**Background**

Families with children of 3 to 10 want one garden toy that keeps several of them busy. We need a wooden backyard play centre with two swings, a trapeze, a slide and monkey bars. It also has a roofed deck, a raised lookout with a toy telescope, climbs of differing difficulty and a play shop. It arrives as a kit, and adults put it up on level ground with hand tools. We will sell 2,000 a year as a middle-priced product. We are a joinery firm that also makes its own metal and plastic parts.

**Goals**

- Room for nine children of 50 kg at once. Any seat, rung, step or floor carries 500 N.
- Swings and trapeze bear a 50 kg child swinging to 60 degrees each way, and meet nothing on the way.
- The telescope bears 100 N from a child leaning on its middle.
- The main deck is at most 1.5 m high, and the slide averages at most 35 degrees.

**Constraints**

- Plot: 6 x 5.5 m, without free space around it. Height: 3.7 m.
- Kit: 200 kg at most, with no piece longer than 2.7 m.
- At least 350 mm under the swing seats.
- Guards at least 700 mm high wherever a raised floor has no way on or off, with no opening wider than 89 mm.
- No bolt end may stand out where clothing can catch.
- It stays outdoors all year in sun, rain and frost.
- The installer provides concrete footings or ground screws, each with an M10 bolt.
- Our saws cut mitres up to 60 degrees. Our tube bender cannot turn a tube whose end has been flattened.

## Design

**Fitting nine children on the plot**

The swings set the hardest loads. A 50 kg child who swings to 60 degrees pulls with twice his weight at the bottom, about 1,000 N. On the way the sideways pull is mg(3 cos θ − 1) sin θ, which peaks near 37 degrees at 0.84 of his weight, or 410 N. Three in step push the frame sideways with 1.2 kN. Everything else is a 500 N child standing, hanging or sliding.

I start with a tower of six posts, 800 wide and 1,556 deep. It has a lower deck at 1,200 and a main deck at 1,340, a step of 140. The ladder comes up at the front of the lower deck, the slide leaves on the right and the monkey bars on the left. Monkey bars at the front would bring the depth to about 6.8 m, and the plot allows 5.5. With slide and bars opposite each other, the set takes 5.02 x 5.16 m.

The swing beam runs back from the tower to one A-frame. A separate swing frame would need a second pair of legs, with their brackets, tie and footings. The lookout is the awkward piece. On its own posts to the ground, the outer two would stand only about 13 beside the inner swing's seat. Moving the swings out by its 865 length would need a beam of 3.6 m, and the kit allows 2.7. So the lookout rides on the beam: its floor rails are fixed to the rear posts, and a bearer lies across the beam at the outer end.

**The beam**

The beam is 134 x 75 and 2,690 long. Six hangers at 500 N each bend it with about 1,050 N·m. Two children at the lookout's outer end add about 510. The weakest section is at a hanger, where a counterbore takes 18 off the top and the T-nut's hole is 12 wide. What remains, 63 x 116, has a modulus of 141,000 mm³, so the stress is about 11 MPa at the bottom of the swing. Partway up, the sideways pull bends the beam too, and I estimate 13. Clear cedar breaks near 50, so large knots must be kept out of the middle. Soaked, it breaks near 36, and a beam 50 thick would see about 23, too close for children. The 86 x 35 post section, cut the same way, would see 59 MPa from the swings alone.

Each hanger's M10 stem passes up through the beam into a T-nut, with a lock nut above. The stem ends 2 below the beam's top, and each counterbore has a drain. Two of these nuts lie under the lookout, so two floorboards each have a hole of 28 for a socket.

The A-frame's legs are 76 x 50. They spread 24.5 degrees to each side and lean 10 degrees outward, with a tie between them. At the tower the beam is held by two steel angles on a 134 x 24 board across the rear posts.

**Timber that racks, and bolts that must not snag**

I choose cedar. It resists rot without pressure treatment, and at about 370 kg/m³ it is roughly a quarter lighter than treated pine, which helps with the 200 kg. Nearly everything comes from a few planed sections: posts 86 x 35, rails 86 x 24 or 60 x 24, boards 16 thick. The shop crosscuts, drills in jigs and stains them. Housings, notches and tenons are routed, and their inside corners keep the cutter's 4.5 radius.

Frame rails lap the posts. An M8 bolt runs into a T-nut set in from the far side. Through 59 of timber I use a 55 bolt: it engages 11 of thread and ends inside the nut. Pairs of bolts and knee braces resist racking. The braces in the middle and rear frames, which take the swings' sway, have lag screws 80 long.

A main deck board would span 990 between its rails. A joist in the middle halves that: 500 N x 495 / 4 is 62 N·m, which gives 17 MPa in an 86 x 16 board. Without the joist it would be 34 MPa, and the board would feel springy.

**Slide and swing seats**

The bed falls 1,148, so at 35 degrees it needs at least 1.64 m of run. I give it 1.98 m, with two waves and a level exit. A timber trough with a sheet lining would put joints and screws where children slide. One blow-moulded HDPE piece has none, and its two skins, 4 thick, make the trough a beam. Round corners and leaning ends let it leave the mould. A groove in the belly raises a rib to 8 below the bed's inner face, and the bed settles on it under a child. A flap lies 95 deep on the deck, held by two bolts through steel spacers, which keep them from crushing it.

The seats are blown the same way, with walls of 5. Each rope forks and passes under the seat in a groove, so the seat cannot tip off.

**Things to grip**

The monkey bars have five rungs overhead and three on the legs. They are 25 x 1.5 steel tube, pressed flat at the ends and screwed down. With 500 N in the middle of 520, the stress at the drain hole is about 125 MPa, against a yield of 235. A rail across the tops of the front posts would hang 644 above the deck, and children would duck under it at the ladder. So there is none, and the front post holds its end of the bars alone. Two children swinging along them push each rail with up to 410 N, which bends that post with 10 MPa at the deck rail's bolt. The eight handles need bends, and our bender cannot turn flattened ends, so they get welded tabs. Nine climbing holds a set, 18,000 a year, justify an injection mould. They are HDPE, with a scoop 15 deep behind the lip.

The telescope is three ASA mouldings, since ASA keeps its strength in sunlight. It pans on one bolt and tilts on two screws with spring washers, so friction holds it where it is left.

The roof is coated polyester over a timber gable. Boards 16 thick over the same 2.4 m² would weigh about 14 kg. The rear eaves stand 524 out from the posts. If they were bare cantilevers, a hanging child's 500 N would prise at their inner ends with about 4 kN. So a brace bears each one from the post, and the lag screw at its foot takes about 840 N. A smaller cloth shades the shop, a stall with six bins beside the main deck.

Hangers, ropes, bolts, nuts, screws, plugs and bushes are bought.

**Putting it up**

The tower goes first, then decks, stall, ladder and climbing walls. The beam and A-frame follow, with the hangers fitted before the lookout floor covers them. Next come fence, awning, lookout, telescope, roof and monkey bars. Slide and handles go on, then the ten anchors are screwed to the feet and bolted to the footings. The swings are hung last.

**Check against the brief**

- Plot and height: met, 5.02 x 5.16 m on 6 x 5.5, and 3.31 m of 3.7.
- Longest piece: met, 2.69 m of 2.7.
- Mass: estimated at 169 kg, to be weighed.
- Room for nine: met, three on the swings, two on the bars, two on the lookout, one on the slide and one on the deck.
- 500 N anywhere: the sums above leave room in beam, deck boards and rungs, and a tread sees about 7 MPa. Seats, climbing holds, trapeze bar and ring, and slide still need their sums, and the whole set is to be load tested.
- Climbs: met, a ladder, a wall leaning 22 degrees and an upright one.
- Swinging to 60 degrees: the path is clear, with the tower 310 from the nearest seat. Strength is to be tested.
- Under the seats: met, 461 where 350 is asked.
- Main deck: met, 1,340 of at most 1,500. Slide: met, 30 degrees on average, under the 35 allowed.
- Guards: met, 817 high on the main deck and 850 on the lookout, both over 700. The widest opening in them is 78, under 89. Bays with a way on or off stay open over their whole width.
- Bolt ends: met on the frame, whose bolts end inside their nuts. Footing bolts may stand up at the anchors, so the instructions must ask for cap nuts there.
- Telescope: 25 MPa in its yoke under 100 N at the middle, about half of yield. To be tested, and a push at the tube's end is not covered.
- Footings: met, each anchor takes an M10 bolt.
- Mitres and tube bending: met, the steepest mitre is the 60 degrees our saws reach, and only tubes with round ends are bent.
- Hand tools: every hole in the timber comes drilled, but a trial build has to show that they suffice.
- Weather: to be tested.
- Cost: not costed, so whether it suits a middle price has to be worked out.

Some weak spots stay open. The set relies on its footings: I estimate that three children in step lift an A-frame leg with about 730 N, so I ask 1,200 N of each footing. The swings hang close, with about 370 between a seat and the trapeze bar and 310 between the inner seat and the tower, so the instructions forbid sideways swinging. A beam of 2.42 m would leave only 280 and 220, but even on this one the gaps miss EN 71-8. Shorter seats and bar, on closer hangers, have to be worked out. The slide touches 60 degrees in its first wave, and I estimate that it sags 30 under a child. Without friction a child leaves the bed at 48 degrees, so the slide doesn't keep a fast one down. Flatter waves have to be worked out within the kit's 2.7 m. Blown walls thin at corners, so first mouldings must be cut open and loaded. The lookout floor is 2.09 m up, which calls for soft ground below. The instructions specify bark 400 deep: 300 for a fall of up to 3 m, and 100 for what children kick away. It is dug in level, with firm ground left under every post. Turned along the rail, the telescope dips only about 14 degrees before it touches.

The model that follows has neither the shorter seats and bar nor the flatter waves. Next:

1. Work out and redraw seats, bar and slide.
2. Load test the whole set with them; release waits for both, and for the other open points above.

design.py (build123d, millimetres) builds the pieces and their assembly, and ends with product, the parts list, where each made piece names the folder of its shop programs. Its other words: bodies: what moves as one, the first standing still; joins: how the copies of a body hold; joints: a tree, each at 0 in the pose drawn; holds_by: the pair that keeps a setting, or hand, or load; stops: copies that meet at the end of a range; order: each copy with the way it comes from, and how far; show: about six seconds of the product at work; stands: false if it is held, hung or bolted down; mounted: what a wall, door or bench holds; slack: loose by nature, but captive; carries: the load of its use; yearly: how many are made in a year; spec: the ratings, loads, sizes and flows of such a product. Part 1 of 2:

FILE: design.py
import math
from collections import defaultdict
from contextlib import contextmanager
from functools import cache
from itertools import product as grid

from build123d import *


X, Y, Z = Vector(1, 0, 0), Vector(0, 1, 0), Vector(0, 0, 1)
SIDES = {-1: "left", 1: "right"}


def sin(angle): return math.sin(math.radians(angle))
def cos(angle): return math.cos(math.radians(angle))
def tan(angle): return math.tan(math.radians(angle))
def pair(half, middle=0): return middle - half, middle + half
def row(count, pitch, middle=0): return [middle + (k - (count - 1) / 2) * pitch for k in range(count)]


# Planed sections: width, thickness
WIDE, NARROW, BROAD, POST_T, RAIL_T, BOARD_T, EASE = 86, 60, 134, 35, 24, 16, 2
POST, RAIL, BOARD = (WIDE, POST_T), (WIDE, RAIL_T), (WIDE, BOARD_T)
JOIST, BATTEN, PLANK, STRIP, EDGING = (NARROW, POST_T), (NARROW, RAIL_T), (BROAD, BOARD_T), (76, BOARD_T), (110, BOARD_T)
BEAM_T, LEG_T, LEG_W, HALF = 75, 50, 76, WIDE / 2
TWIN = pair(20)  # two fasteners across a board

# Tower
TOWER_W, LOW_BAY, MAIN_BAY, SHORT_POST, TALL_POST = 800, 625, 966, 1930, 2420
LOW_DECK, MAIN_DECK, DECK_PITCH = 1200, 1340, 89
FRONT, MID, REAR = 0, LOW_BAY - POST_T, LOW_BAY + MAIN_BAY - 2 * POST_T  # the posts' front faces
BACK, LOW_Y, MAIN_Y, MAIN_GAP = REAR + POST_T, LOW_BAY / 2, MID + MAIN_BAY / 2, MAIN_BAY - 2 * POST_T
OUT_X, POST_X, IN_X = TOWER_W / 2, TOWER_W / 2 - HALF, TOWER_W / 2 - WIDE
LOW_Z, MAIN_Z, HEAD_Z, EAVE_Z = LOW_DECK - BOARD_T - HALF, MAIN_DECK - BOARD_T - HALF, SHORT_POST - HALF, TALL_POST - HALF
KNEES = {"Knee brace": (150, 45), "Long knee brace": (220, 45), "Steep knee brace": (150, 60), "Eave brace": (300, 30)}  # post to bolt, slope
BRACE_GRIP, BRACE_SINK = 27, 16  # timber under a brace's lag screw, and its counterbore
JOIST_HOUSING, TENON_L, TENON_H = 10, 18, 44  # the joists lie in the side rails, the outriggers' tenons in the links
BARRIER_Z, FENCE_LOW, FENCE_TOP, FENCE_SLAT, FENCE_PITCH = 810, 1440, 2114, 736, 164
ROOF_W, RIDGE_POST, CLOTH = 1848, 950, 0.5
CANOPY_HEM, AWNING_HEM, HEM_R, HEM_GAP = 20, 40, 0.5, 5  # hems are folded under and sewn; their gap at the corners
HEM_T = CLOTH + 2 * HEM_R
CANOPY_SCREWS = row(9, 112)  # under the eaves
RIDGE_Z = TALL_POST - WIDE + RIDGE_POST

# Ladder and climbing walls
LADDER_TOP, WALL_TOP, STRINGER_GRIP = 55, 26, 35  # the flats on top of the stringers; timber under the sunk bolt
LADDER_W, LADDER_LEAN, TREAD_Z, HOUSING, BACK_BOARD_DROP = 524, 22, row(4, 262, 535), 15, 140
WALL_W, WALL_LEAN, WALL_PITCH, UPRIGHT_PITCH, HOLD_OFFSET = 710, 22, 180, 85, 180
HOLD, HOLD_BOLTS, HOLD_WALL, HOLD_RIB, HOLD_FLOOR = (104, 80, 34), pair(22), 4, 3, 4
HOLD_TAPER, HOLD_LIP, SCOOP_DEEP, SCOOP_R = 4, 5, 15, 50  # the fingers' scoop behind the lip

# Stall and awning
STALL_DEPTH, STALL_LEG, TRAY_Z, TRAY_SLOPE, DIVIDER_PITCH, SHELF_X = 419, 643, 700, 15, 254, pair(45, 558)
STALL_X, TRAY_L, TRAY_W = IN_X + STALL_DEPTH, STALL_DEPTH / cos(TRAY_SLOPE), MAIN_GAP - 2 * RAIL_T
TRAY_MID = Vector(IN_X + STALL_DEPTH / 2, MAIN_Y, TRAY_Z - (STALL_DEPTH / 2 - HALF) * tan(TRAY_SLOPE))
COUNTER_Z, COUNTER_L, COUNTER_PITCH, SUPPORT_W = 756, 543, 256, 156
SUPPORT_H = COUNTER_Z - TRAY_Z + (SUPPORT_W / 2 - HALF) * tan(TRAY_SLOPE) + HALF / cos(TRAY_SLOPE)
AWNING_Z, AWNING_SLOPE, AWNING_ARM, AWNING_W, AWNING_REACH = 1880, 15, 676, MAIN_BAY + 2 * RAIL_T, 605
AWNING_FRONT, AWNING_TOP = (-465, -180, 180, 465), row(3, 230, 305)  # screws along the front; back from it
AWNING_SIDE_HEM = AWNING_HEM + HEM_GAP - AWNING_REACH, -HEM_GAP  # from and to
STRUT_Z, STRUT_SLOPE = 1688, 30
STRUT_L = (HALF + (AWNING_Z - STRUT_Z - NARROW / 2 / cos(AWNING_SLOPE)) / (tan(STRUT_SLOPE) + tan(AWNING_SLOPE))) / cos(STRUT_SLOPE)

# Swing frame and swings
BEAM_L, BEAM_TOP, A_LEAN, A_SPREAD, A_LEG, TIE_L, TIE_DROP = 2690, 2070, 10, 24.5, 2137, 1090, 1075
BEAM_Z, BEAM_END = BEAM_TOP - BROAD / 2, REAR + BEAM_L
SWING_Y, HANGER_SPAN, HANGER_DROP, HANGER_SINK = dict(zip(("inner swing", "trapeze", "outer swing"), row(3, 840, 2960))), 450, 28, (32, 18)
HANGER_D, HANGER_HOLE, WEEP, HANGER_TOP = 10, 10.5, 5, HANGER_DROP + BROAD - 2
PIVOT_Z, HOOK_W, HOOK_H, HOOK_D, WASHER_T = BEAM_TOP - BROAD - HANGER_DROP, 34, 62, 7, 3
ROPE_D, ROPE_EYE, ROPE_LEAN, ROPE_Z = 10, 16, 1.6, PIVOT_Z - HOOK_H + (HOOK_D + 10) / 2
SEAT_Z, SEAT_L, SEAT_W, SEAT_T, SEAT_R, SEAT_ROUND, SEAT_CORNER, SEAT_DRAFT, FORK_W, FORK_Z = 515, 452, 174, 54, 400, 14, 16, 4, 114, 695
SEAT_LAP, SEAT_END_H, SEAT_STEP = 296, 52, 20  # the raised square ends: room between them, height over the seat's middle, lean of the step
STUD_R, STUD_H, STUD_X, STUD_ANGLES = 6, 2.5, pair(67), row(10, 4)  # a row of grip studs along each edge
SEAT_WALL, SEAT_HOLE, GROOVE_R, GROOVE_DEEP = 5, 14, 20, 7  # the rope's holes, and its groove beneath
BAR_Z, BAR_L, BAR_D, BAR_WALL, BAR_HOLE, RING_Z, RING_W, RING_H, RING_D = 1100, 480, 38, 1.5, 16, 1020, 105, 100, 16
RING_T, RING_WEB, RING_FLUTE, RING_ROUND = 18, 3, 7.6, 1.8
BUSH_BORE, BUSH_L, BUSH_FLANGE, BUSH_T = 12, 40, 24, 2  # keeps the rope off the bar's steel edges

# Lookout and telescope
LOOKOUT_L, LOOKOUT_POST, FLOOR_PITCH, SLAT_L, SLAT_PITCH, END_SLAT_X = 865, 952, HANGER_SPAN / 5, 847, 130, row(4, 133)
FLOOR_END, ACCESS_HOLE = 50, 28  # the last board; a socket's way to the inner swing's nuts
SLAT_SCREWS = pair(28)  # wide apart, to brace the guard against racking
LOOKOUT_Y0 = BACK + RAIL_T
LOOKOUT_Y1, LOOKOUT_TOP, FLOOR_Z = LOOKOUT_Y0 + LOOKOUT_L, BEAM_TOP - WIDE + LOOKOUT_POST, BEAM_TOP + BOARD_T
GUSSET_L, GUSSET_H = 116, 120
SCOPE_L, SCOPE_D, SCOPE_RISE, SCOPE_TILT, SHELL, DRAFT = 308, 61, 71, pair(32.4), 2.5, 1
COLLAR_D, COLLAR_L, HOOD_D, HOOD_L = 65, 30, 68, 10  # at the eye, and at the far end
PIVOT_D, PIVOT_DEEP, SPRING_H = 9, 12, 0.5  # the barrel's screw bosses, and the spring washers as fitted
SADDLE_L, SADDLE_H, SADDLE_T, SADDLE_BOSS, SADDLE_SCREW, SADDLE_HOLES, SADDLE_GAP = 44, 32, 3, 10, 22, pair(11), RAIL_T + BOARD_T + 1
YOKE_W, YOKE_T, YOKE_R, YOKE_EYE, YOKE_TAPER, YOKE_GAP, STEM_D, STEM_H = 19, 4, 33, 7, 3.5, 64, 17, 12
YOKE_AXIS, PAN_SINK = SCOPE_RISE - SADDLE_BOSS - SADDLE_T, 11.5  # the pan bolt's head lies in the stem
SCOPE_FOOT = Vector(END_SLAT_X[-1], LOOKOUT_Y1 + (RAIL_T - BOARD_T) / 2, LOOKOUT_TOP)
# Gap, height, wall, outer corner radius; length, taper and tip radius from the side
SADDLE = (SADDLE_GAP, SADDLE_H + SADDLE_T, SADDLE_T, SADDLE_T + EASE), (SADDLE_L, 4, 12)
YOKE = (YOKE_GAP + 0.4, YOKE_AXIS - STEM_H + YOKE_EYE, YOKE_T, YOKE_R), (YOKE_W, YOKE_TAPER, YOKE_EYE - 1)

# Monkey bars and handles
MONKEY_L, MONKEY_LEAN, MONKEY_GAUGE, FOOT_L, FOOT_BRACE = 1920, 10, 520, 1500, 30
RUNG_X, RUNG_UP, RUNG_D, RUNG_WALL, RUNG_DRAIN = row(5, 320, -1310), row(3, 275, 636), 25, 1.5, 4
FOOT_REACH = (FOOT_L - MONKEY_GAUGE - POST_T) / 2 - HALF * tan(FOOT_BRACE) - 3
HANDLE_D, HANDLE_WALL, HANDLE_SPAN, HANDLE_OUT, HANDLE_R, TAB_W, TAB_T, TAB_R, TAB_HOLE = 19, 1.2, 176, 74, 38, 30, 5, 11, 22

# Slide
SLIDE_X, SLIDE_Z, SLIDE_W, SLIDE_BED, SLIDE_SIDE, SLIDE_RIM, SLIDE_BELLY, SLIDE_WALL = OUT_X + RAIL_T, LOW_DECK + 26, 484, 210, 95, 34, 78, 4
SLIDE_WAVES, SLIDE_ENTRY, SLIDE_EXIT = ((490, 60), (650, 10), (820, 57)), 35, 110  # radius, and the slope it runs to
FLAP_L, FLAP_T, FLAP_COVE, FLAP_BOLTS, SPACER_D = 95, 32, 15, list(grid([-65], pair(175))), 12  # the flap on the deck
SLIDE_LAP, SLIDE_RAKE = 25, 22  # the sides' ends lean back, to leave the mould
SLIDE_ROUND, RIM_R, DRAIN, SLIDE_TILT = 12, 15, 6, SLIDE_RAKE - 2  # it lies tilted in its mould
KEEL_RUN, KEEL_W, KEEL_FLANK, KEEL_TOP = (0.06, 0.94), 40, 30, 16  # the belly's rib: from and to along the bed, crest, lean, depth under the bed
SLIDE_NECK, SEAT_NECK = 17, 14  # the necks through which slide and seats are blown are drilled out, too wide to trap a finger

# Angle anchors keep the swings from lifting the frame. They stand behind the timber; each foot takes the site's M10 footing bolt
ANCHOR_W, ANCHOR_T, ANCHOR_R, ANCHOR_TOP, ANCHOR_HOLES = 30, 5, 10, 100, pair(15, 70)
ANCHOR_FOOT, FOOTING_BOLT, FOOTING_HOLE = 50, 32, 11  # from the heel
ANCHOR_LEAN = {"Ground anchor": 0, "Swing anchor": A_LEAN}

# Steel fittings
SHEET, BEND_R, PLATE_R = 2.5, 2.5, 8
CORNER_HOLES = [(0, 0), (105, 0), (210, 0), *((-d * sin(MONKEY_LEAN), -d * cos(MONKEY_LEAN)) for d in (105, 210))]
APEX_BEAM_BOLTS, APEX_LEG_BOLTS, APEX_STRAP_BOLT = row(3, 102, 134), (64, 115), 90  # from the beam's end; from the leg's top
APEX_HEEL = (LEG_T - BEAM_T / 2 * cos(A_SPREAD)) / sin(A_SPREAD)  # from where the legs meet, up to the bracket's bend
APEX_RISE = A_LEG * cos(A_SPREAD) - LEG_T / 2 * sin(A_SPREAD)
APEX_Z = LEG_W / 2 * sin(A_LEAN) + (APEX_RISE + APEX_HEEL) * cos(A_LEAN)
APEX_Y = BEAM_END - LEG_W / 2 * cos(A_LEAN)
STRAP_X = LEG_T / 2 * cos(A_SPREAD) + APEX_STRAP_BOLT * sin(A_SPREAD)
ANGLES = {"Beam angle": (120, 70, 60, 48), "Lookout angle": (72, 40, POST_T / 2, 40)}  # height, hole pitch, each leg's holes from the heel

# Fasteners: kind, diameter and length
SCREWS = {"Board screw": ("WOOD", 4, 35), "Frame screw": ("WOOD", 4, 50), "Brace screw": ("WOOD", 5, 70),
          "Pan screw": ("TAPPING", 4.2, 16), "Pivot screw": ("TAPPING", 4.2, 13), "Short lag screw": ("LAG", 6, 35), "Lag screw": ("LAG", 6, 55), "Long lag screw": ("LAG", 6, 100),
          "Knee lag screw": ("LAG", 6, 80), "Cloth screw": ("LAG", 4, 20)}
NUTS = {"Tee nut M10": (10, 15, 30), "Tee nut M8": (8, 15, 22), "Sleeve nut M8": (8, 18, 17.8), "Tee nut M6": (6, 9, 19)}  # thread, barrel length, flange
HEADS = {4: (14, 3, 2.5), 6: (13.6, 3.3, 4), 8: (17.8, 4.4, 5)}  # a washer head, and flanged button heads to ISO 7380-2: flange, height, key
PITCH, M8_HOLE, M6_HOLE, NUT_HOLE, NUT_FLANGE, SCREW_HOLE, PILOT = {6: 1, 8: 1.25, 10: 1.5}, 9, 6.6, 10.5, 1.5, 4.5, 3.4


def handed(name, *cut): return {f"{name} {side}": cut for side in SIDES.values()}


# Cutting list: section, length on the centre line, and the mitres at its two ends
CUT = {
    **handed("Front post", POST, SHORT_POST), **handed("Middle post", POST, TALL_POST), **handed("Rear post", POST, TALL_POST),
    **dict.fromkeys(("Front ground rail", "Ladder rail", "Step rail", "Deck cross rail"), (RAIL, TOWER_W)),
    "Rear ground rail": (RAIL, OUT_X + STALL_X), "Side ground rail": (RAIL, BACK), "Low side rail": (RAIL, LOW_BAY),
    **dict.fromkeys(("Wall side rail", "Stall side rail", "Upper side rail", "Fence top rail", "Eave rail", "Ridge"), (RAIL, MAIN_BAY)),
    "Barrier": (BATTEN, TOWER_W), "Fence bottom rail": (BATTEN, MAIN_BAY), "Fence slat": (BOARD, FENCE_SLAT),
    "Joist": (JOIST, TOWER_W + 2 * JOIST_HOUSING), "Deck block": (RAIL, WIDE),
    **{name: (JOIST, reach / cos(slope) + HALF / sin(slope), -slope, 90 - slope) for name, (reach, slope) in KNEES.items()},
    "Low deck board": (BOARD, MID + RAIL_T), "Main deck board": (BOARD, MAIN_BAY + 2 * RAIL_T),
    "Low edge board": (EDGING, MID - POST_T - 1), "Slide board": (EDGING, MID - POST_T - 1), "Main edge board": (EDGING, MAIN_GAP - 1),
    **{f"Ladder stringer {side}": (POST, (LOW_Z + HALF) / cos(LADDER_LEAN), s * LADDER_LEAN, s * LADDER_LEAN) for s, side in SIDES.items()},
    "Tread": (RAIL, LADDER_W - 2 * (POST_T - HOUSING)), "Ladder back board": (BOARD, LADDER_W),
    "Wall stringer": (JOIST, (MAIN_Z + HALF) / cos(WALL_LEAN), -WALL_LEAN, -WALL_LEAN),
    "Slope board": (PLANK, WALL_W), "Slope hold board": (PLANK, WALL_W),
    "Upright board": (STRIP, TOWER_W), "Upright hold board": (BOARD, TOWER_W),
    "Front stall leg": (POST, STALL_LEG), "Rear stall leg": (POST, STALL_LEG), "Shelf bearer": (RAIL, STALL_DEPTH), "Shelf board": (BOARD, MAIN_GAP),
    **dict.fromkeys(("Front tray end", "Rear tray end"), (RAIL, TRAY_L, -TRAY_SLOPE, -TRAY_SLOPE)), "Tray floor board": (STRIP, MAIN_GAP),
    "Tray front": (PLANK, MAIN_BAY), "Tray back": (PLANK, MAIN_BAY),
    "Long divider": (BOARD, TRAY_W), "Short divider": (BOARD, TRAY_L, -TRAY_SLOPE, -TRAY_SLOPE),
    "Counter support": ((SUPPORT_W, RAIL_T), SUPPORT_H, TRAY_SLOPE, 0), "Counter board": (BOARD, COUNTER_L),
    "Awning arm": (BATTEN, AWNING_ARM, -AWNING_SLOPE, 0), "Awning rail": (BATTEN, AWNING_W),
    "Awning strut": (BATTEN, STRUT_L, -STRUT_SLOPE, 90 - STRUT_SLOPE - AWNING_SLOPE),
    "Beam carrier": ((BROAD, RAIL_T), TOWER_W), "Swing beam": ((BROAD, BEAM_T), BEAM_L),
    **handed("Swing leg", (LEG_T, LEG_W), A_LEG, -A_SPREAD, 0), "Swing tie": (RAIL, TIE_L, A_SPREAD, -A_SPREAD),
    **handed("Inner lookout post", POST, LOOKOUT_POST), "Outer lookout post": (POST, LOOKOUT_POST),
    **handed("Lookout floor rail", RAIL, LOOKOUT_Y1 - REAR), "Lookout kerb rail": (BATTEN, LOOKOUT_Y1 - REAR),
    "Lookout top rail": (RAIL, LOOKOUT_L), "Lookout link": (RAIL, LOOKOUT_Y0 + WIDE - REAR),
    "Lookout entry rail": (RAIL, 2 * (IN_X + POST_T)), "Lookout end rail": (RAIL, 2 * (IN_X + POST_T)), "Lookout bearer": (JOIST, 2 * (IN_X + POST_T)),
    **handed("Gusset", (GUSSET_H, POST_T), GUSSET_L, 0, 60),
    **dict.fromkeys(("Lookout floorboard", "Lookout access board"), (BOARD, 2 * IN_X)), "Lookout end board": ((FLOOR_END, BOARD_T), 2 * IN_X),
    **dict.fromkeys(("Lookout slat", "Telescope slat"), (BOARD, SLAT_L)),
    "Gable tie": (RAIL, ROOF_W), "Outrigger": (RAIL, ROOF_W / 2 - IN_X + TENON_L),
    "Long ridge post": (RAIL, RIDGE_POST), "Short ridge post": (RAIL, RIDGE_Z - LOOKOUT_TOP + WIDE),
    "Monkey rail": (POST, MONKEY_L, MONKEY_LEAN, 0), "Monkey foot": (RAIL, FOOT_L, FOOT_BRACE, -FOOT_BRACE),
    **dict.fromkeys(("Front monkey leg", "Rear monkey leg"), (POST, (SHORT_POST - WIDE) / cos(MONKEY_LEAN), -MONKEY_LEAN, -MONKEY_LEAN)),
    "Foot brace": (RAIL, FOOT_REACH / sin(FOOT_BRACE), FOOT_BRACE - 90, FOOT_BRACE),
}


def stringer_cuts(name, lean, flat, s, levels=()):
    """The plumb cut that meets the deck rail, and a housing for each tread."""
    ((width, _), length), level = CUT[name][:2], Rot(0, 0, -s * lean)
    plumb = Pos(length / 2, 0) * level * Pos(-55, s * (flat - width / 2 / cos(lean) + 25))
    return [(plumb, 140, 50, POST_T), *((Pos(z / cos(lean) - length / 2, 0) * level, RAIL_T + 0.2, 130, HOUSING) for z in levels)]


# Routed cuts: place on the face, length, width, depth. Their corners keep the cutter's radius
CUTTER_R = 4.5
ROUTED = {
    **{f"Ladder stringer {side}": stringer_cuts(f"Ladder stringer {side}", LADDER_LEAN, LADDER_TOP, s, TREAD_Z) for s, side in SIDES.items()},
    "Wall stringer": stringer_cuts("Wall stringer", WALL_LEAN, WALL_TOP, -1),
    **dict.fromkeys(("Low side rail", "Wall side rail", "Stall side rail"), [(Pos(0, HALF - NARROW / 2 + 5), POST_T + 5, NARROW + 10, JOIST_HOUSING)]),
    "Outrigger": [(Pos(TENON_L + CUTTER_R - 15 - CUT["Outrigger"][1] / 2, y), 30, 30, RAIL_T) for y in pair(TENON_H / 2 + 15)],
    "Lookout link": [(Pos(POST_T + RAIL_T / 2 - CUT["Lookout link"][1] / 2, 0), RAIL_T + 2 * CUTTER_R, TENON_H + 0.4, TENON_L + 0.5)],
    "Long divider": [(Pos(x, -HALF), BOARD_T + 0.4, WIDE + 16, BOARD_T) for x in pair(DIVIDER_PITCH / 2)],
    "Short divider": [(Rot(0, 0, TRAY_SLOPE) * Pos(0, HALF), BOARD_T + 0.4, WIDE + 8, BOARD_T)],
}
HANGER_X = [y - REAR - BEAM_L / 2 for middle in SWING_Y.values() for y in pair(HANGER_SPAN / 2, middle)]

# The kit as it is put together: each copy's place, the order, and the holes that each fastener needs in the timber
PLACES, HOLES, BLANKS, ORDER, JOINS, BODIES = defaultdict(list), defaultdict(dict), [], [], [], defaultdict(list)


def ends(name):
    """The two saw cuts of a timber, facing outward."""
    _, length, start, end = (*CUT[name], 0, 0)[:4]
    return [Plane((s * length / 2, 0, 0), z_dir=(s * cos(mitre), -s * sin(mitre), 0)) for s, mitre in ((-1, start), (1, end))]


def copy(name, place, body="frame"):
    PLACES[name].append(place)
    BODIES[body].append(f"{name}-{len(PLACES[name])}")
    return BODIES[body][-1]


def step(copies, come, travel=150):
    ORDER.append({"put": copies, "from": list(come), "travel": travel})


@contextmanager
def aside(name, come):
    """What is put together beforehand, and then brought as one."""
    start = len(ORDER)
    yield
    ORDER[start:] = [{"group": name, "steps": ORDER[start:]}]
    step(["@" + name], come)


def fit(name, place, come=None, body="frame"):
    step([made := copy(name, place, body)], come or place.z_dir)
    return made


def put(name, middle, face, along=None, come=None):
    """Sets a timber by its middle, level unless it runs along something else; gives its outer face."""
    place = Plane(middle, along or Z.cross(face), face)
    width, thick = CUT[name][0]
    sides = [Plane(way * s * size / 2, z_dir=way * s) for way, size in ((Y, width), (Z, thick)) for s in SIDES]
    faces = [Plane(place.location * side.location) for side in ends(name) + sides]
    BLANKS.append((name, place, [(*f.z_dir, f.z_dir.dot(f.origin)) for f in faces]))
    fit(name, place, come)
    return place.offset(thick / 2)


def lay(name, on, face, along=None, come=None):
    """Lays a timber with the middle of its back on a point."""
    return put(name, Vector(on) + face * CUT[name][0][1] / 2, face, along, come)


def spots(face, xs, ys=(0,)):
    return [Plane(face.from_local_coords(point), face.x_dir, face.z_dir) for point in grid(xs, ys)]

def crossed(spot, length):
    """Each timber under a fastener, with the depths at which it is entered and left."""
    (x, y, z), (u, v, w) = spot.origin, -spot.z_dir
    for name, place, faces in BLANKS:
        near, far = 0, math.inf
        for a, b, c, reach in faces:
            rate, gap = a * u + b * v + c * w or 1e-12, reach - a * x - b * y - c * z
            near, far = (near, min(far, gap / rate)) if rate > 0 else (max(near, gap / rate), far)
            if min(far, length) - near < 1:
                break
        else:
            yield name, place, near, far


def bore(name, place, spot, start, end, d, sink=0, through=True):
    """Notes a hole in a timber's own frame, once, whichever copy asks for it and from whichever side."""
    mouth, foot = (place.to_local_coords(spot.origin - spot.z_dir * depth) for depth in (start, end))
    key = frozenset(tuple(round(v + 0.001, 1) for v in point) for point in (mouth, foot))
    if sink or key not in HOLES[name]:
        HOLES[name][key] = (mouth, (foot - mouth).normalized(), d, end - start + d * through, sink)

def screws(kind, where, detour=()):
    """Screws pass through clearance holes into pilot holes. In a tight corner they are brought by a detour."""
    head, d, length = SCREWS[kind]
    for spot in where:
        for name, place, near, far in crossed(spot, length):
            if far < length:
                bore(name, place, spot, near, far, d + 0.5, 2 * d if head == "WOOD" and near < 0.1 else 0)
            else:
                bore(name, place, spot, near, length + 1, round(0.7 * d, 1), through=False)
    ORDER.append({"put": [copy(kind, spot) for spot in where], "path": [where[0].z_dir * (length + 5), *detour]})


def bolts(grip, where, nut="Tee nut M8", room=60, detour=()):
    """Bolts end inside their nuts, which are set in from the far side; a blind sleeve nut keeps room for the timber to shrink."""
    d, length = NUTS[nut][0], max(16, 5 * int((grip - 3 * ("Sleeve" in nut)) / 5))
    for spot in where:
        for name, place, near, far in crossed(spot, grip):
            bore(name, place, spot, near, far, d + 2)
    ORDER.append({"put": [copy(nut, spot.offset(-grip).reverse()) for spot in where], "path": [where[0].z_dir * -room, *detour]})
    step([copy(f"Bolt M{d}x{length}", spot) for spot in where], where[0].z_dir, length + 5)


def brace(name, foot, out, up, slope, come):
    """A brace rises from a post; gives the middle of its long edge."""
    along, edge = out * cos(slope) + up * sin(slope), out * sin(slope) - up * cos(slope)
    (width, _), length = CUT[name][:2]
    put(name, middle := foot + along * length / 2, along.cross(edge), along, come)
    return Plane(middle, along, edge).offset(width / 2)


def lag_brace(name, foot, out, up, slope, come, screw="Lag screw"):
    """A sunk lag screw draws the brace's end square onto its post."""
    brace(name, foot, out, up, slope, come)
    seat = Plane(foot, up, out).offset(BRACE_GRIP)
    bore(name, PLACES[name][-1], seat, BRACE_GRIP - CUT[name][0][0] / 2 / sin(slope), -0.3, BRACE_SINK, through=False)
    screws(screw, [seat], [out * 40])


def knees(name, rail, gap, screw="Lag screw", up=Z):
    """A knee brace at each end of a rail, behind it, between posts that stand so far apart."""
    reach, slope = KNEES[name]
    for s in SIDES:
        corner = rail.from_local_coords((s * gap / 2, 0, -RAIL_T - POST_T / 2))
        lag_brace(name, corner - up * reach * tan(slope), rail.x_dir * -s, up, slope, -rail.z_dir, screw)
    bolts(RAIL_T + POST_T, spots(rail, pair(gap / 2 - reach)))


def handle(at, face, along=Z):
    seat = Plane(at, along, face)
    with aside(f"handle {len(PLACES['Handle']) + 1}", face):
        tabs = [fit("Handle tab", Plane(seat.origin + along * s * HANDLE_SPAN / 2, along * s, face)) for s in SIDES]
        grip = fit("Handle", seat.offset(TAB_T))
    JOINS.extend([grip, tab, "weld"] for tab in tabs)  # a MIG fillet round each end of the tube
    screws("Short lag screw", spots(seat.offset(TAB_T), pair(HANDLE_SPAN / 2 + TAB_HOLE)))


def hold(board):
    seat = Plane(board.origin + board.x_dir * HOLD_OFFSET, Z.cross(board.z_dir), board.z_dir)  # the scoop lies on top
    fit("Climbing hold", seat)
    bolts(HOLD_FLOOR + BOARD_T, spots(seat.offset(HOLD_FLOOR), HOLD_BOLTS), "Tee nut M6")


def angle(name, heel, first, second):
    """A steel angle in the corner between two faces; gives the spots of each leg's holes."""
    _, pitch, a, b = ANGLES[name]
    fit(name, Plane(heel, first.cross(second), first), (first + second).normalized())
    return [spots(Plane(Vector(heel) + way * d, Z, face).offset(SHEET), pair(pitch / 2)) for face, way, d in ((first, second, a), (second, first, b))]


def erect_tower():
    for (frame, y), (s, side) in grid((("Front", FRONT), ("Middle", MID), ("Rear", REAR)), SIDES.items()):
        lay(name := f"{frame} post {side}", (s * POST_X, y, CUT[name][1] / 2), Y, Z, Z)
    for name, y, z in (("Front ground rail", FRONT, HALF), ("Step rail", MID, LOW_Z)):
        bolts(RAIL_T + POST_T, spots(lay(name, (0, y, z), -Y), pair(POST_X), TWIN))
    lay("Rear stall leg", (STALL_X - HALF, REAR, STALL_LEG / 2), Y, Z, Z)
    rail = lay("Rear ground rail", ((STALL_X - OUT_X) / 2, BACK, HALF), Y).shift_origin((0, BACK + RAIL_T, HALF))
    bolts(RAIL_T + POST_T, spots(rail, (*pair(POST_X), HALF - STALL_X), TWIN))
    knees("Knee brace", rail, 2 * IN_X, "Knee lag screw", -Z)
    screws("Frame screw", spots(lay("Barrier", (0, BACK, BARRIER_Z), Y), pair(POST_X), pair(15)))
    for s in SIDES:
        rail = lay("Side ground rail", (s * OUT_X, BACK / 2, HALF), X * s, Y)
        bolts(RAIL_T + WIDE, spots(rail, [y + POST_T / 2 - BACK / 2 for y in (FRONT, MID, REAR)]))


def cross_rail(name, y, z, face, knee, screw="Knee lag screw"):
    """Its bolts also hold a block behind each post, for the deck's edge boards. Knees that take the swings' sway have long screws."""
    rail = lay(name, (0, y, z), face)
    knees(knee, rail, 2 * IN_X, screw)
    for x in pair(POST_X):
        lay("Deck block", Vector(x, y, z) - face * POST_T, -face)
    bolts(2 * RAIL_T + POST_T, spots(rail, pair(POST_X), TWIN))


def deck(y, z, bay, rails, knee, board, board_y, edges):
    for s, name in zip(SIDES, rails):
        rail = Plane((s * (OUT_X + RAIL_T), y, z), Y, X * s)
        lay(name, rail.origin, X * -s, come=X * s)
        bolts(RAIL_T + WIDE, spots(rail, pair((bay - POST_T) / 2)))
        knees(knee, rail, bay - 2 * POST_T)
    joist = put("Joist", (0, y, z + HALF - NARROW / 2), -Y, come=Z).offset(-POST_T / 2).origin
    for s in SIDES:
        screws("Frame screw", spots(Plane(joist, Z, X * s).offset(OUT_X + RAIL_T), pair(13)))
    for x in row(7, DECK_PITCH):
        face = lay(board, (x, board_y, z + HALF), Z, Y)
        screws("Board screw", spots(face, pair((CUT[board][1] - RAIL_T) / 2), TWIN) + spots(face, [y - board_y]))
    for s, edge in zip(SIDES, edges):
        lay(edge, (s * (IN_X + EDGING[0] / 2), y, z + HALF), Z, Y * -s)
        face, reach = Plane((s * POST_X, y, z + HALF + BOARD_T), Y * -s, Z), (bay - RAIL_T) / 2 - POST_T
        screws("Board screw", spots(face, pair(reach), TWIN) + spots(face, [0], TWIN[:1]) + spots(face, pair(reach / 4), [HALF + RAIL_T / 2]))


def build_decks():
    cross_rail("Ladder rail", FRONT, LOW_Z, -Y, "Knee brace", "Lag screw")
    deck(LOW_Y, LOW_Z, LOW_BAY, ["Low side rail"] * 2, "Knee brace", "Low deck board", (MID - RAIL_T) / 2, ("Low edge board", "Slide board"))
    cross_rail("Deck cross rail", MID, MAIN_Z, -Y, "Steep knee brace")
    cross_rail("Deck cross rail", BACK, MAIN_Z, Y, "Knee brace")
    deck(MAIN_Y, MAIN_Z, MAIN_BAY, ("Wall side rail", "Stall side rail"), "Long knee brace", "Main deck board", MAIN_Y, ["Main edge board"] * 2)


def stringer(name, top, flat, out, lean, face):
    """A stringer leans on a deck rail and is bolted to it through a counterbore; gives its middle and the way up it."""
    ((width, _), length), up = CUT[name][:2], Z * cos(lean) - out * sin(lean)
    middle = top + out * (flat - width / 2 / cos(lean)) - up * length / 2
    put(name, middle, face, up, out)
    seat = Plane(top - Z * HALF + out * STRINGER_GRIP, Z, out)
    bore(name, PLACES[name][-1], seat, STRINGER_GRIP - flat - HALF * tan(lean), -0.3, 20, through=False)
    return middle, up, seat


def build_ladder():
    with aside("ladder", -Y):
        (left, up, seat), (right, _, other) = (stringer(f"Ladder stringer {side}", Vector(s * (LADDER_W - POST_T) / 2, -RAIL_T, LOW_Z + HALF), LADDER_TOP, -Y, LADDER_LEAN, X * -s)
                                               for s, side in SIDES.items())
        middle, rear = (left + right) / 2, up.cross(X)
        treads = [middle + up * (z - middle.Z) / cos(LADDER_LEAN) for z in TREAD_Z]
        for tread in treads:
            put("Tread", tread, Z, X, -Y)
        for s in SIDES:
            screws("Frame screw", [spot for tread in treads for spot in spots(Plane(tread, Y, X * s).offset(LADDER_W / 2), TWIN)])
        board = lay("Ladder back board", middle + up * (middle.Z / cos(LADDER_LEAN) - BACK_BOARD_DROP) + rear * HALF, rear, X)
        screws("Frame screw", spots(board, pair((LADDER_W - POST_T) / 2), TWIN))
    bolts(STRINGER_GRIP + RAIL_T, [seat, other])


def build_climbing_walls():
    tops = [Vector(-OUT_X - RAIL_T, y, MAIN_Z + HALF) for y in pair((WALL_W - POST_T) / 2, MAIN_Y)]
    (_, up, seat), (_, _, other) = (stringer("Wall stringer", top, WALL_TOP, -X, WALL_LEAN, -Y) for top in tops)
    bolts(STRINGER_GRIP + RAIL_T, [seat, other])
    for k in range(8):
        at = (tops[0] + tops[1]) / 2 - X * WALL_TOP - up * (BROAD / 2 + k * WALL_PITCH)
        held = 0 < k < 7
        board = lay("Slope hold board" if held else "Slope board", at, up.cross(Y), Y * (-1) ** k)
        screws("Board screw", spots(board, pair((WALL_W - POST_T) / 2), pair(45) if held else (2, 45)))
        if held:
            hold(board)
    for k, z in enumerate(row(7, UPRIGHT_PITCH, (MAIN_DECK + BEAM_TOP - BROAD) / 2)):
        board = lay("Upright hold board" if k % 2 else "Upright board", (0, REAR, z), -Y, X * (-1) ** (k // 2))
        screws("Board screw", spots(board, pair(IN_X + 26), TWIN))
        if k % 2:
            hold(board)


def build_stall():
    slope, normal = X * cos(TRAY_SLOPE) - Z * sin(TRAY_SLOPE), Z * cos(TRAY_SLOPE) + X * sin(TRAY_SLOPE)
    lay("Front stall leg", (STALL_X - HALF, MID, STALL_LEG / 2), Y, Z, Z)
    reach = STALL_DEPTH / 2 - HALF
    for s, end in zip(SIDES, ("Front tray end", "Rear tray end")):
        for name, z, along in (("Shelf bearer", WIDE + HALF, X), (end, TRAY_MID.Z, slope)):
            middle = Vector(TRAY_MID.X, MAIN_Y + s * (MAIN_GAP - RAIL_T) / 2, z)
            put(name, middle, -Y, along, Y * -s)
            bolts(RAIL_T + POST_T, spots(Plane(middle, along, Y * s).offset(RAIL_T / 2 + POST_T), pair(reach / along.X)))
    for x in SHELF_X:
        screws("Board screw", spots(lay("Shelf board", (x, MAIN_Y, 2 * WIDE), Z, Y), pair((MAIN_GAP - RAIL_T) / 2), TWIN))
    for d in row(5, WIDE, (HALF + BOARD_T / 2) * tan(TRAY_SLOPE)):
        screws("Board screw", spots(lay("Tray floor board", TRAY_MID + slope * d - normal * HALF, -normal, Y), pair((MAIN_GAP - RAIL_T) / 2), TWIN))
    for name, x, top, face in (("Tray front", STALL_X, STALL_LEG, X), ("Tray back", IN_X, COUNTER_Z, -X)):
        screws("Board screw", spots(lay(name, (x, MAIN_Y, top - BROAD / 2), face), pair((MAIN_BAY - POST_T) / 2), pair(30)))
    for y in pair(DIVIDER_PITCH / 2):
        put("Short divider", TRAY_MID + Y * y, -Y, slope, Z)
    put("Long divider", TRAY_MID + Z * 1, X, come=Z)
    for s in SIDES:
        screws("Frame screw", spots(Plane(TRAY_MID + Y * s * MAIN_GAP / 2, Z, Y * s), TWIN))
    counter_y = MAIN_Y + TRAY_W / 2 - COUNTER_L / 2
    for y in row(3, COUNTER_PITCH, counter_y):
        put("Counter support", (IN_X + SUPPORT_W / 2, y, COUNTER_Z - SUPPORT_H / 2), -Y, Z, Z)
    back = Plane((IN_X - BOARD_T, 0, COUNTER_Z - 45), Y, -X)
    screws("Board screw", spots(back, (*row(3, COUNTER_PITCH, counter_y), *pair(DIVIDER_PITCH / 2, MAIN_Y)), TWIN))
    for x in pair(HALF, IN_X - BOARD_T + WIDE):
        screws("Board screw", spots(lay("Counter board", (x, counter_y, COUNTER_Z), Z, Y), row(3, COUNTER_PITCH)))


def build_fence_and_awning():
    post_y = pair((MAIN_BAY - POST_T) / 2)
    for s, name in zip(SIDES, ("Upper side rail", "Fence top rail")):
        screws("Lag screw", spots(lay(name, (s * OUT_X, MAIN_Y, FENCE_TOP), X * s), post_y, pair(24)))
    bolts(RAIL_T + WIDE, spots(lay("Fence bottom rail", (OUT_X, MAIN_Y, FENCE_LOW), X), post_y))
    for y in row(5, FENCE_PITCH, MAIN_Y):
        slat = lay("Fence slat", (OUT_X, y, FENCE_LOW + (FENCE_SLAT - NARROW) / 2 + 5), -X, Z)
        screws("Board screw", spots(slat, pair((FENCE_SLAT - NARROW) / 2 + 5), TWIN))
    slope, normal = X * cos(AWNING_SLOPE) - Z * sin(AWNING_SLOPE), Z * cos(AWNING_SLOPE) + X * sin(AWNING_SLOPE)
    heel = Vector(IN_X, MAIN_Y, AWNING_Z + HALF * tan(AWNING_SLOPE))
    for s in SIDES:
        side = Y * s * (AWNING_W - RAIL_T) / 2
        put("Awning arm", heel + side + slope * AWNING_ARM / 2, -Y, slope, Y * s)
        screws("Lag screw", [Plane((POST_X, MAIN_Y + s * AWNING_W / 2, AWNING_Z), X, Y * s)])
        edge = brace("Awning strut", Vector(IN_X, MAIN_Y, STRUT_Z - HALF * tan(STRUT_SLOPE)) + side, X, Z, STRUT_SLOPE, Y * s)
        screws("Brace screw", spots(edge, [STRUT_L / 2]))
        screws("Lag screw", [Plane((POST_X, MAIN_Y + s * AWNING_W / 2, STRUT_Z), X, Y * s)])
    rail = lay("Awning rail", heel + slope * AWNING_ARM, slope, Y)
    screws("Frame screw", spots(rail, pair((AWNING_W - RAIL_T) / 2), pair(14)))
    cloth = Plane(rail.offset(HEM_T).origin + normal * (NARROW / 2 + HEM_T), slope, normal)
    fit("Awning", cloth, (slope + normal).normalized())
    screws("Cloth screw", spots(rail.offset(HEM_T + CLOTH), AWNING_FRONT))
    screws("Cloth screw", spots(cloth.offset(CLOTH), [-d for d in AWNING_TOP], pair((AWNING_W - RAIL_T) / 2)))


def build_swing_frame():
    bolts(RAIL_T + POST_T, spots(lay("Beam carrier", (0, REAR, BEAM_Z), -Y), pair(POST_X), pair(30)))
    put("Swing beam", (0, REAR + BEAM_L / 2, BEAM_Z), X, come=Z)
    for s in SIDES:
        on_beam, on_carrier = angle("Beam angle", (s * BEAM_T / 2, REAR, BEAM_Z), X * s, Y)
        bolts(SHEET + RAIL_T, on_carrier)
    bolts(BEAM_T + 2 * SHEET, on_beam, "Sleeve nut M8")
    up, rear = Z * cos(A_LEAN) - Y * sin(A_LEAN), Y * cos(A_LEAN) + Z * sin(A_LEAN)
    heel = Vector(0, APEX_Y, APEX_Z)
    apex = heel - up * APEX_HEEL
    for s, side in SIDES.items():
        along, out = up * cos(A_SPREAD) - X * s * sin(A_SPREAD), X * s * cos(A_SPREAD) + up * sin(A_SPREAD)
        put(f"Swing leg {side}", apex + out * LEG_T / 2 - along * A_LEG / 2, along.cross(out), along, rear)
        fit(f"Apex bracket {side}", Plane(heel + X * s * BEAM_T / 2, rear * -s, X * s))
        bolts(SHEET + LEG_T, spots(Plane(apex + out * (LEG_T + SHEET), -along, out), APEX_LEG_BOLTS), room=20)
    bolts(BEAM_T + 2 * SHEET, spots(Plane((BEAM_T / 2 + SHEET, BEAM_END, BEAM_Z), -Y, X), APEX_BEAM_BOLTS), "Sleeve nut M8")
    strap = Plane(apex + rear * LEG_W / 2 + up * (LEG_T / 2 * sin(A_SPREAD) - APEX_STRAP_BOLT * cos(A_SPREAD)), -X, rear)
    fit("Apex strap", strap)
    bolts(SHEET + LEG_W, spots(strap.offset(SHEET), pair(STRAP_X)))
    tie = lay("Swing tie", apex + rear * LEG_W / 2 - up * TIE_DROP, rear, -X)
    bolts(RAIL_T + LEG_W, spots(tie, pair(TIE_DROP * tan(A_SPREAD) + LEG_T / 2 / cos(A_SPREAD))))
    for body, y in ((body, y) for body, middle in SWING_Y.items() for y in pair(HANGER_SPAN / 2, middle)):
        seat, under = Plane((0, y, BEAM_TOP - HANGER_SINK[1])), Plane((0, y, BEAM_TOP - BROAD - WASHER_T))
        weep = Plane(seat.origin + Z * (WEEP / 2 - 1), Y, -X).offset(BEAM_T / 2)  # drains the counterbore
        for spot, deep, d in ((seat, NUTS["Tee nut M10"][1] + 1, HANGER_D + 2), (seat, BROAD, HANGER_HOLE), (weep, (BEAM_T - HANGER_SINK[0]) / 2 + 1, WEEP)):
            bore("Swing beam", PLACES["Swing beam"][0], spot, 0, deep, d, through=False)
        fit("Tee nut M10", seat)
        fit("Hanger washer", under, -Z)
        step([copy("Hanger", Plane((0, y, PIVOT_Z))), copy("Hanger hook", Plane((0, y, PIVOT_Z)), body)], -Z, 200)
        fit("Hanger lock nut", seat.offset(NUT_FLANGE))

def build_lookout():
    inner, outer, tower, bottom = LOOKOUT_Y0 + HALF, LOOKOUT_Y1 - HALF, REAR + POST_T / 2, BEAM_TOP - HALF
    for s, side in SIDES.items():
        lay("Outrigger", (s * (IN_X - TENON_L + ROOF_W / 2) / 2, BACK, EAVE_Z), Y, X * s)
        seat = Plane((s * (POST_X + POST_T / 2), BACK + RAIL_T, EAVE_Z), X, Y)
        bore("Outrigger", PLACES["Outrigger"][-1], seat, 0, RAIL_T, 8.5)  # a close hole, so that the eave does not droop
        bolts(RAIL_T + POST_T, [seat])
        reach, slope = KNEES["Eave brace"]  # carries a child who hangs from the eave
        lag_brace("Eave brace", Vector(s * OUT_X, BACK - POST_T / 2, EAVE_Z - reach * tan(slope)), X * s, Z, slope, -Y, "Knee lag screw")
        bolts(RAIL_T + POST_T, [Plane((s * (OUT_X + reach), BACK + RAIL_T, EAVE_Z), X, Y)])
        for name, y in ((f"Inner lookout post {side}", inner), ("Outer lookout post", outer)):
            lay(name, (s * IN_X, y, LOOKOUT_TOP - LOOKOUT_POST / 2), X * s, Z, Y)
        screws("Long lag screw", [Plane((s * (IN_X + POST_T / 2), REAR, EAVE_Z), X, -Y)])  # shares the tenon's load
        for name, start, z, posts in ((f"Lookout floor rail {side}", REAR, bottom, (inner, outer)), ("Lookout link", REAR, EAVE_Z, (inner,)),
                                      ("Lookout top rail", LOOKOUT_Y0, LOOKOUT_TOP - HALF, (inner, outer))):
            lay(name, (s * (IN_X - RAIL_T), start + CUT[name][1] / 2, z), X * s, Y if name == "Lookout link" else None, X * -s)
            bolts(RAIL_T + POST_T, spots(Plane((s * (IN_X - RAIL_T), 0, z), Y, X * -s), posts, TWIN))
        bolts(RAIL_T + WIDE, spots(Plane((s * (IN_X - RAIL_T), tower, EAVE_Z), Z, X * -s), TWIN))
        on_rail, on_carrier = angle("Lookout angle", (s * (IN_X - RAIL_T), REAR, bottom), X * -s, Y)
        bolts(SHEET + RAIL_T + WIDE, on_rail)
        bolts(SHEET + RAIL_T, on_carrier)
    for name, y, z, face in (("Lookout entry rail", LOOKOUT_Y0, LOOKOUT_TOP - HALF, -Y), ("Lookout end rail", LOOKOUT_Y1, LOOKOUT_TOP - HALF, Y),
                             ("Lookout bearer", LOOKOUT_Y1, BEAM_TOP + NARROW / 2, Y)):
        bolts(CUT[name][0][1] + WIDE, spots(lay(name, (0, y, z), face), pair(IN_X + POST_T / 2)))
    for s, side in SIDES.items():
        put(f"Gusset {side}", (s * (BEAM_T + GUSSET_L) / 2, LOOKOUT_Y1 + POST_T / 2, BEAM_TOP - GUSSET_H / 2), Y * -s, X * s, Y)
        screws("Long lag screw", [Plane((s * (BEAM_T / 2 + 85), LOOKOUT_Y1 + POST_T / 2, BEAM_TOP + NARROW))])
        on_beam, on_gusset = angle("Lookout angle", (s * BEAM_T / 2, LOOKOUT_Y1 + POST_T, bottom), X * s, Y)
        bolts(SHEET + POST_T, on_gusset)
    bolts(BEAM_T + 2 * SHEET, on_beam, "Sleeve nut M8")
    for k in range(-4, 6):  # counted from the board over the first hanger
        name = "Lookout access board" if k * FLOOR_PITCH in (0, HANGER_SPAN) else "Lookout floorboard"
        board = lay(name, (0, SWING_Y["inner swing"] - HANGER_SPAN / 2 + k * FLOOR_PITCH, BEAM_TOP), Z, X)
        screws("Board screw", spots(board, pair(IN_X - RAIL_T / 2), pair(26)))
        if name == "Lookout access board":
            bore(name, PLACES[name][-1], board, 0, BOARD_T, ACCESS_HOLE)
    screws("Board screw", spots(lay("Lookout end board", (0, LOOKOUT_Y1 - FLOOR_END / 2 - 3, BEAM_TOP), Z, X), pair(IN_X - RAIL_T / 2)))
    slat_z, slat_ends = FLOOR_Z + SLAT_L / 2, pair((SLAT_L - NARROW) / 2)
    for s in SIDES:
        lay("Lookout kerb rail", (s * IN_X, (REAR + LOOKOUT_Y1) / 2, FLOOR_Z + NARROW / 2), X * -s, Y)
        screws("Frame screw", spots(Plane((s * (IN_X - RAIL_T), 0, FLOOR_Z + NARROW / 2), Y, X * -s), (tower, inner, outer)))
        for y in row(5, SLAT_PITCH, (inner + outer) / 2):
            screws("Board screw", spots(lay("Lookout slat", (s * IN_X, y, slat_z), X * s, Z), slat_ends, SLAT_SCREWS))
    for x in END_SLAT_X:
        screws("Board screw", spots(lay("Telescope slat" if x == END_SLAT_X[-1] else "Lookout slat", (x, LOOKOUT_Y1, slat_z), -Y, Z), slat_ends, SLAT_SCREWS))


def fit_telescope():
    """The pan bolt, in its lock nut, and the two pivot screws squeeze the plastic faces together, so that it stays where it is pointed."""
    saddle, yoke, barrel = (Plane(SCOPE_FOOT + Z * z) for z in (0, SADDLE_BOSS + SADDLE_T, SCOPE_RISE))
    with aside("telescope", Z):
        fit("Telescope saddle", saddle)
        fit("Pan nut", saddle.offset(SADDLE_BOSS).reverse())
        fit("Telescope yoke", yoke, body="yoke")
        fit("Pan bolt", yoke.offset(YOKE_T))
        fit("Telescope barrel", barrel, body="barrel")
        for s in SIDES:
            eye = Plane(barrel.origin, Y, X * s).offset(YOKE[0][0] / 2 + YOKE_T)
            fit("Pivot washer", eye, body="barrel")
            fit("Pivot screw", eye.offset(SPRING_H), body="barrel")
    for s in SIDES:
        screws("Pan screw", spots(Plane(SCOPE_FOOT - Z * SADDLE_SCREW, X, Y * s).offset(SADDLE_GAP / 2 + SADDLE_T), SADDLE_HOLES), (X * -80, Z * 200))


def build_roof():
    tie = lay("Gable tie", (0, MID, EAVE_Z), -Y)
    bolts(RAIL_T + POST_T, spots(tie, pair(POST_X)))
    for name, y, face in (("Long ridge post", MID, Y), ("Short ridge post", BACK, -Y)):
        post = lay(name, (0, y, RIDGE_Z - CUT[name][1] / 2), face, Z)
        bolts(2 * RAIL_T, spots(post.offset(-2 * RAIL_T).reverse(), pair(20, HALF - CUT[name][1] / 2)))
    screws("Frame screw", spots(lay("Ridge", (0, MAIN_Y, RIDGE_Z), Z, Y), pair((MAIN_BAY - RAIL_T) / 2), TWIN))
    for s in SIDES:
        put("Eave rail", (s * (ROOF_W - RAIL_T) / 2, MAIN_Y, EAVE_Z), X * s)
    for s in SIDES:
        screws("Frame screw", spots(Plane((0, MAIN_Y + s * (MAIN_BAY / 2 + RAIL_T), EAVE_Z), X, Y * s), pair((ROOF_W - RAIL_T) / 2), TWIN))
    fit("Canopy", Plane((0, MAIN_Y, TALL_POST - WIDE)))
    screws("Cloth screw", spots(Plane((0, MAIN_Y, TALL_POST - WIDE - HEM_T - CLOTH), X, -Z), pair((ROOF_W - RAIL_T) / 2), CANOPY_SCREWS))


def build_monkey_bars():
    up, out = Z * cos(MONKEY_LEAN) + X * sin(MONKEY_LEAN), Z * sin(MONKEY_LEAN) - X * cos(MONKEY_LEAN)
    foot = Vector(-IN_X - MONKEY_L - HEAD_Z * tan(MONKEY_LEAN), LOW_Y, 0)
    for s, leg in zip(SIDES, ("Front monkey leg", "Rear monkey leg")):
        y = LOW_Y + s * MONKEY_GAUGE / 2
        put(leg, Vector(foot.X + HALF / cos(MONKEY_LEAN), y, 0) + up * CUT[leg][1] / 2, -Y, up, Z)
        rail = put("Monkey rail", (-IN_X - MONKEY_L / 2, y, HEAD_Z), -Y, come=Y * -s)
        bolts(2 * POST_T, spots(rail.offset(POST_T * (s < 0)), [MONKEY_L / 2 - HALF], TWIN))  # the front rail lies behind its post
        corner = Vector(-IN_X - MONKEY_L + HALF / cos(MONKEY_LEAN), y + s * (POST_T + SHEET) / 2, HEAD_Z) + up * 10
        fit("Corner plate", Plane(corner, X, -Y).offset(-SHEET / 2), Y * s)
        bolts(SHEET + POST_T, [Plane(corner + Vector(x, s * SHEET / 2, z), X, Y * s) for x, z in CORNER_HOLES])
        handle(foot + Y * s * MONKEY_GAUGE / 2 + up * 1690, out, up)
    sill = lay("Monkey foot", foot + up * HALF, out, -Y)
    screws("Lag screw", spots(sill, pair(MONKEY_GAUGE / 2), TWIN))
    for s in SIDES:
        top = foot + Y * s * (MONKEY_GAUGE + POST_T) / 2 - out * RAIL_T / 2 + up * (5 + FOOT_REACH / tan(FOOT_BRACE))
        lag_brace("Foot brace", top, Y * s, -up, 90 - FOOT_BRACE, -out)
    bolts(2 * RAIL_T, spots(sill.offset(-2 * RAIL_T).reverse(), pair((MONKEY_GAUGE + POST_T) / 2 + FOOT_REACH - (HALF - 5) * tan(FOOT_BRACE))))
    for seat in (*(Plane((x, LOW_Y, SHORT_POST), Y, Z) for x in RUNG_X), *(Plane(foot + up * d, Y, out) for d in RUNG_UP)):
        fit("Rung", seat.offset(RUNG_WALL))
        screws("Short lag screw", spots(seat.offset(2 * RUNG_WALL), pair(MONKEY_GAUGE / 2)))


def fit_slide_and_handles():
    for x in pair(POST_X):
        handle((x, FRONT, 1565), -Y)
        handle((x, REAR, 2198), -Y)
    for y in (MID, REAR):
        handle((-OUT_X, y + POST_T / 2, 1670), -X)
    fit("Slide", Plane((SLIDE_X, LOW_Y, SLIDE_Z)))
    seats = [Plane((SLIDE_X + x, LOW_Y + y, LOW_DECK + FLAP_T)) for x, y in FLAP_BOLTS]
    step([copy("Flap spacer", seat) for seat in seats], Z, 50)  # they keep the bolts from crushing the hollow flap
    bolts(FLAP_T + BOARD_T, seats, room=20, detour=(X * -100, Z * -300))


def anchor(name, heel, out, detour=()):
    """Its foot lies on the ground, and its back on a timber's face."""
    lean = ANCHOR_LEAN[name]
    fit(name, Plane(heel, out, Z), out)
    back = Plane(heel, Z * cos(lean) - out * sin(lean), out * cos(lean) + Z * sin(lean))
    screws("Short lag screw", spots(back.offset(ANCHOR_T), ANCHOR_HOLES), detour)


def anchor_frame():
    for s, y, face in ((-1, FRONT + POST_T, Y), (1, FRONT + POST_T, Y), (-1, MID + POST_T, Y), (-1, REAR, -Y)):
        x = s * (IN_X + ANCHOR_W / 2 + 1)  # beside the post's tee nuts
        anchor("Ground anchor", (x, y, 0), face, (Vector(-x, 0, WIDE), Y * BACK))
    for y in (MID, REAR):
        anchor("Ground anchor", (STALL_X - WIDE, y + POST_T / 2, 0), -X)
    for kind, names in (("Swing anchor", ("Swing leg left", "Swing leg right")), ("Ground anchor", ("Front monkey leg", "Rear monkey leg"))):
        for name in names:
            (leg,), lean = PLACES[name], ANCHOR_LEAN[kind]
            middle = leg.origin + leg.z_dir * math.copysign(CUT[name][0][1] / 2, leg.z_dir.Y)
            down = (Y * sin(lean) - Z * cos(lean)) * sum(ANCHOR_HOLES) / 2  # from between the screws to the heel
            anchor(kind, middle + down - leg.x_dir * (middle + down).Z / leg.x_dir.Z, Y, (X * WIDE, Y * MONKEY_GAUGE))


def rope_y(z): return HANGER_SPAN / 2 - (ROPE_Z - z) * tan(ROPE_LEAN)


def hang_swings():
    """Each rope is threaded through its seat, or its bar and ring, and then clipped into the hook."""
    for body, y in SWING_Y.items():
        swing = body != "trapeze"
        seat = fit("Swing seat" if swing else "Trapeze bar", Plane((0, y, SEAT_Z + SEAT_R if swing else BAR_Z)), X, body)
        for s, hook in zip(SIDES, BODIES[body]):
            rope = copy("Swing rope" if swing else "Trapeze rope", Plane((0, y + s * HANGER_SPAN / 2, ROPE_Z), X * s, Z * cos(ROPE_LEAN) + Y * s * sin(ROPE_LEAN)), body)
            carried = seat if swing else fit("Rope bush", Plane((0, y + s * rope_y(BAR_Z), BAR_Z - BAR_D / 2)), -Z, body)
            JOINS.extend(([rope, hook, "linked"], [rope, carried, "linked"]))  # the seat lies in the rope's loop, the bar's bush on its knot
            if not swing:
                JOINS.append([carried, seat, "press"])
                JOINS.append([fit("Bar cap", Plane((0, y + s * BAR_L / 2, BAR_Z), X, Y * s), body=body), seat, "press"])
                JOINS.append([rope, fit("Trapeze ring", Plane((0, y + s * rope_y(RING_Z), RING_Z), Y, X), body=body), "linked"])
            ORDER.append({"put": [rope], "in_place": "threaded"})  # the rope maker threads and welds it beforehand


for stage in (erect_tower, build_decks, build_stall, build_ladder, build_climbing_walls, build_swing_frame, build_fence_and_awning,
              build_lookout, fit_telescope, build_roof, build_monkey_bars, fit_slide_and_handles, anchor_frame, hang_swings):
    stage()


def make_timber(name):
    """A planed length along X from the cutting list: sawn, routed, and drilled for its fasteners."""
    (width, thick), length = CUT[name][:2]
    with BuildPart() as timber:
        with BuildSketch(Plane.YZ):
            RectangleRounded(width, thick, EASE)
        extrude(amount=length / 2 + width, both=True)
        for end in ends(name):
            split(bisect_by=end, keep=Keep.BOTTOM)
        for place, long, wide, deep in ROUTED.get(name, ()):
            with BuildSketch(Plane.XY.offset(thick / 2)), Locations(place):
                RectangleRounded(long, wide, CUTTER_R)
            extrude(amount=-deep, mode=Mode.SUBTRACT)
        if name == "Swing beam":
            with Locations([Plane((x, width / 2, 0), z_dir=Y) for x in HANGER_X]):
                Hole(HANGER_SINK[0] / 2, HANGER_SINK[1])
        add([make_drill(d, depth, sink).moved(Plane(mouth, z_dir=-way).location) for mouth, way, d, depth, sink in HOLES[name].values()], mode=Mode.SUBTRACT)
    return timber.part


def turned(*outline):
    with BuildPart() as piece:
        with BuildSketch(Plane.XZ):
            Polygon(*outline, align=None)
        revolve()
    return piece.part


@cache
def make_drill(d, depth, sink):
    """What a drill with a 118 degree point takes out, with its countersink."""
    top = max(d, sink) / 2
    return turned((0, d), (top, d), *([(top, 0), (d / 2, d / 2 - top)] if sink else []), (d / 2, -depth), (0, -depth - d / 2 / tan(59)))
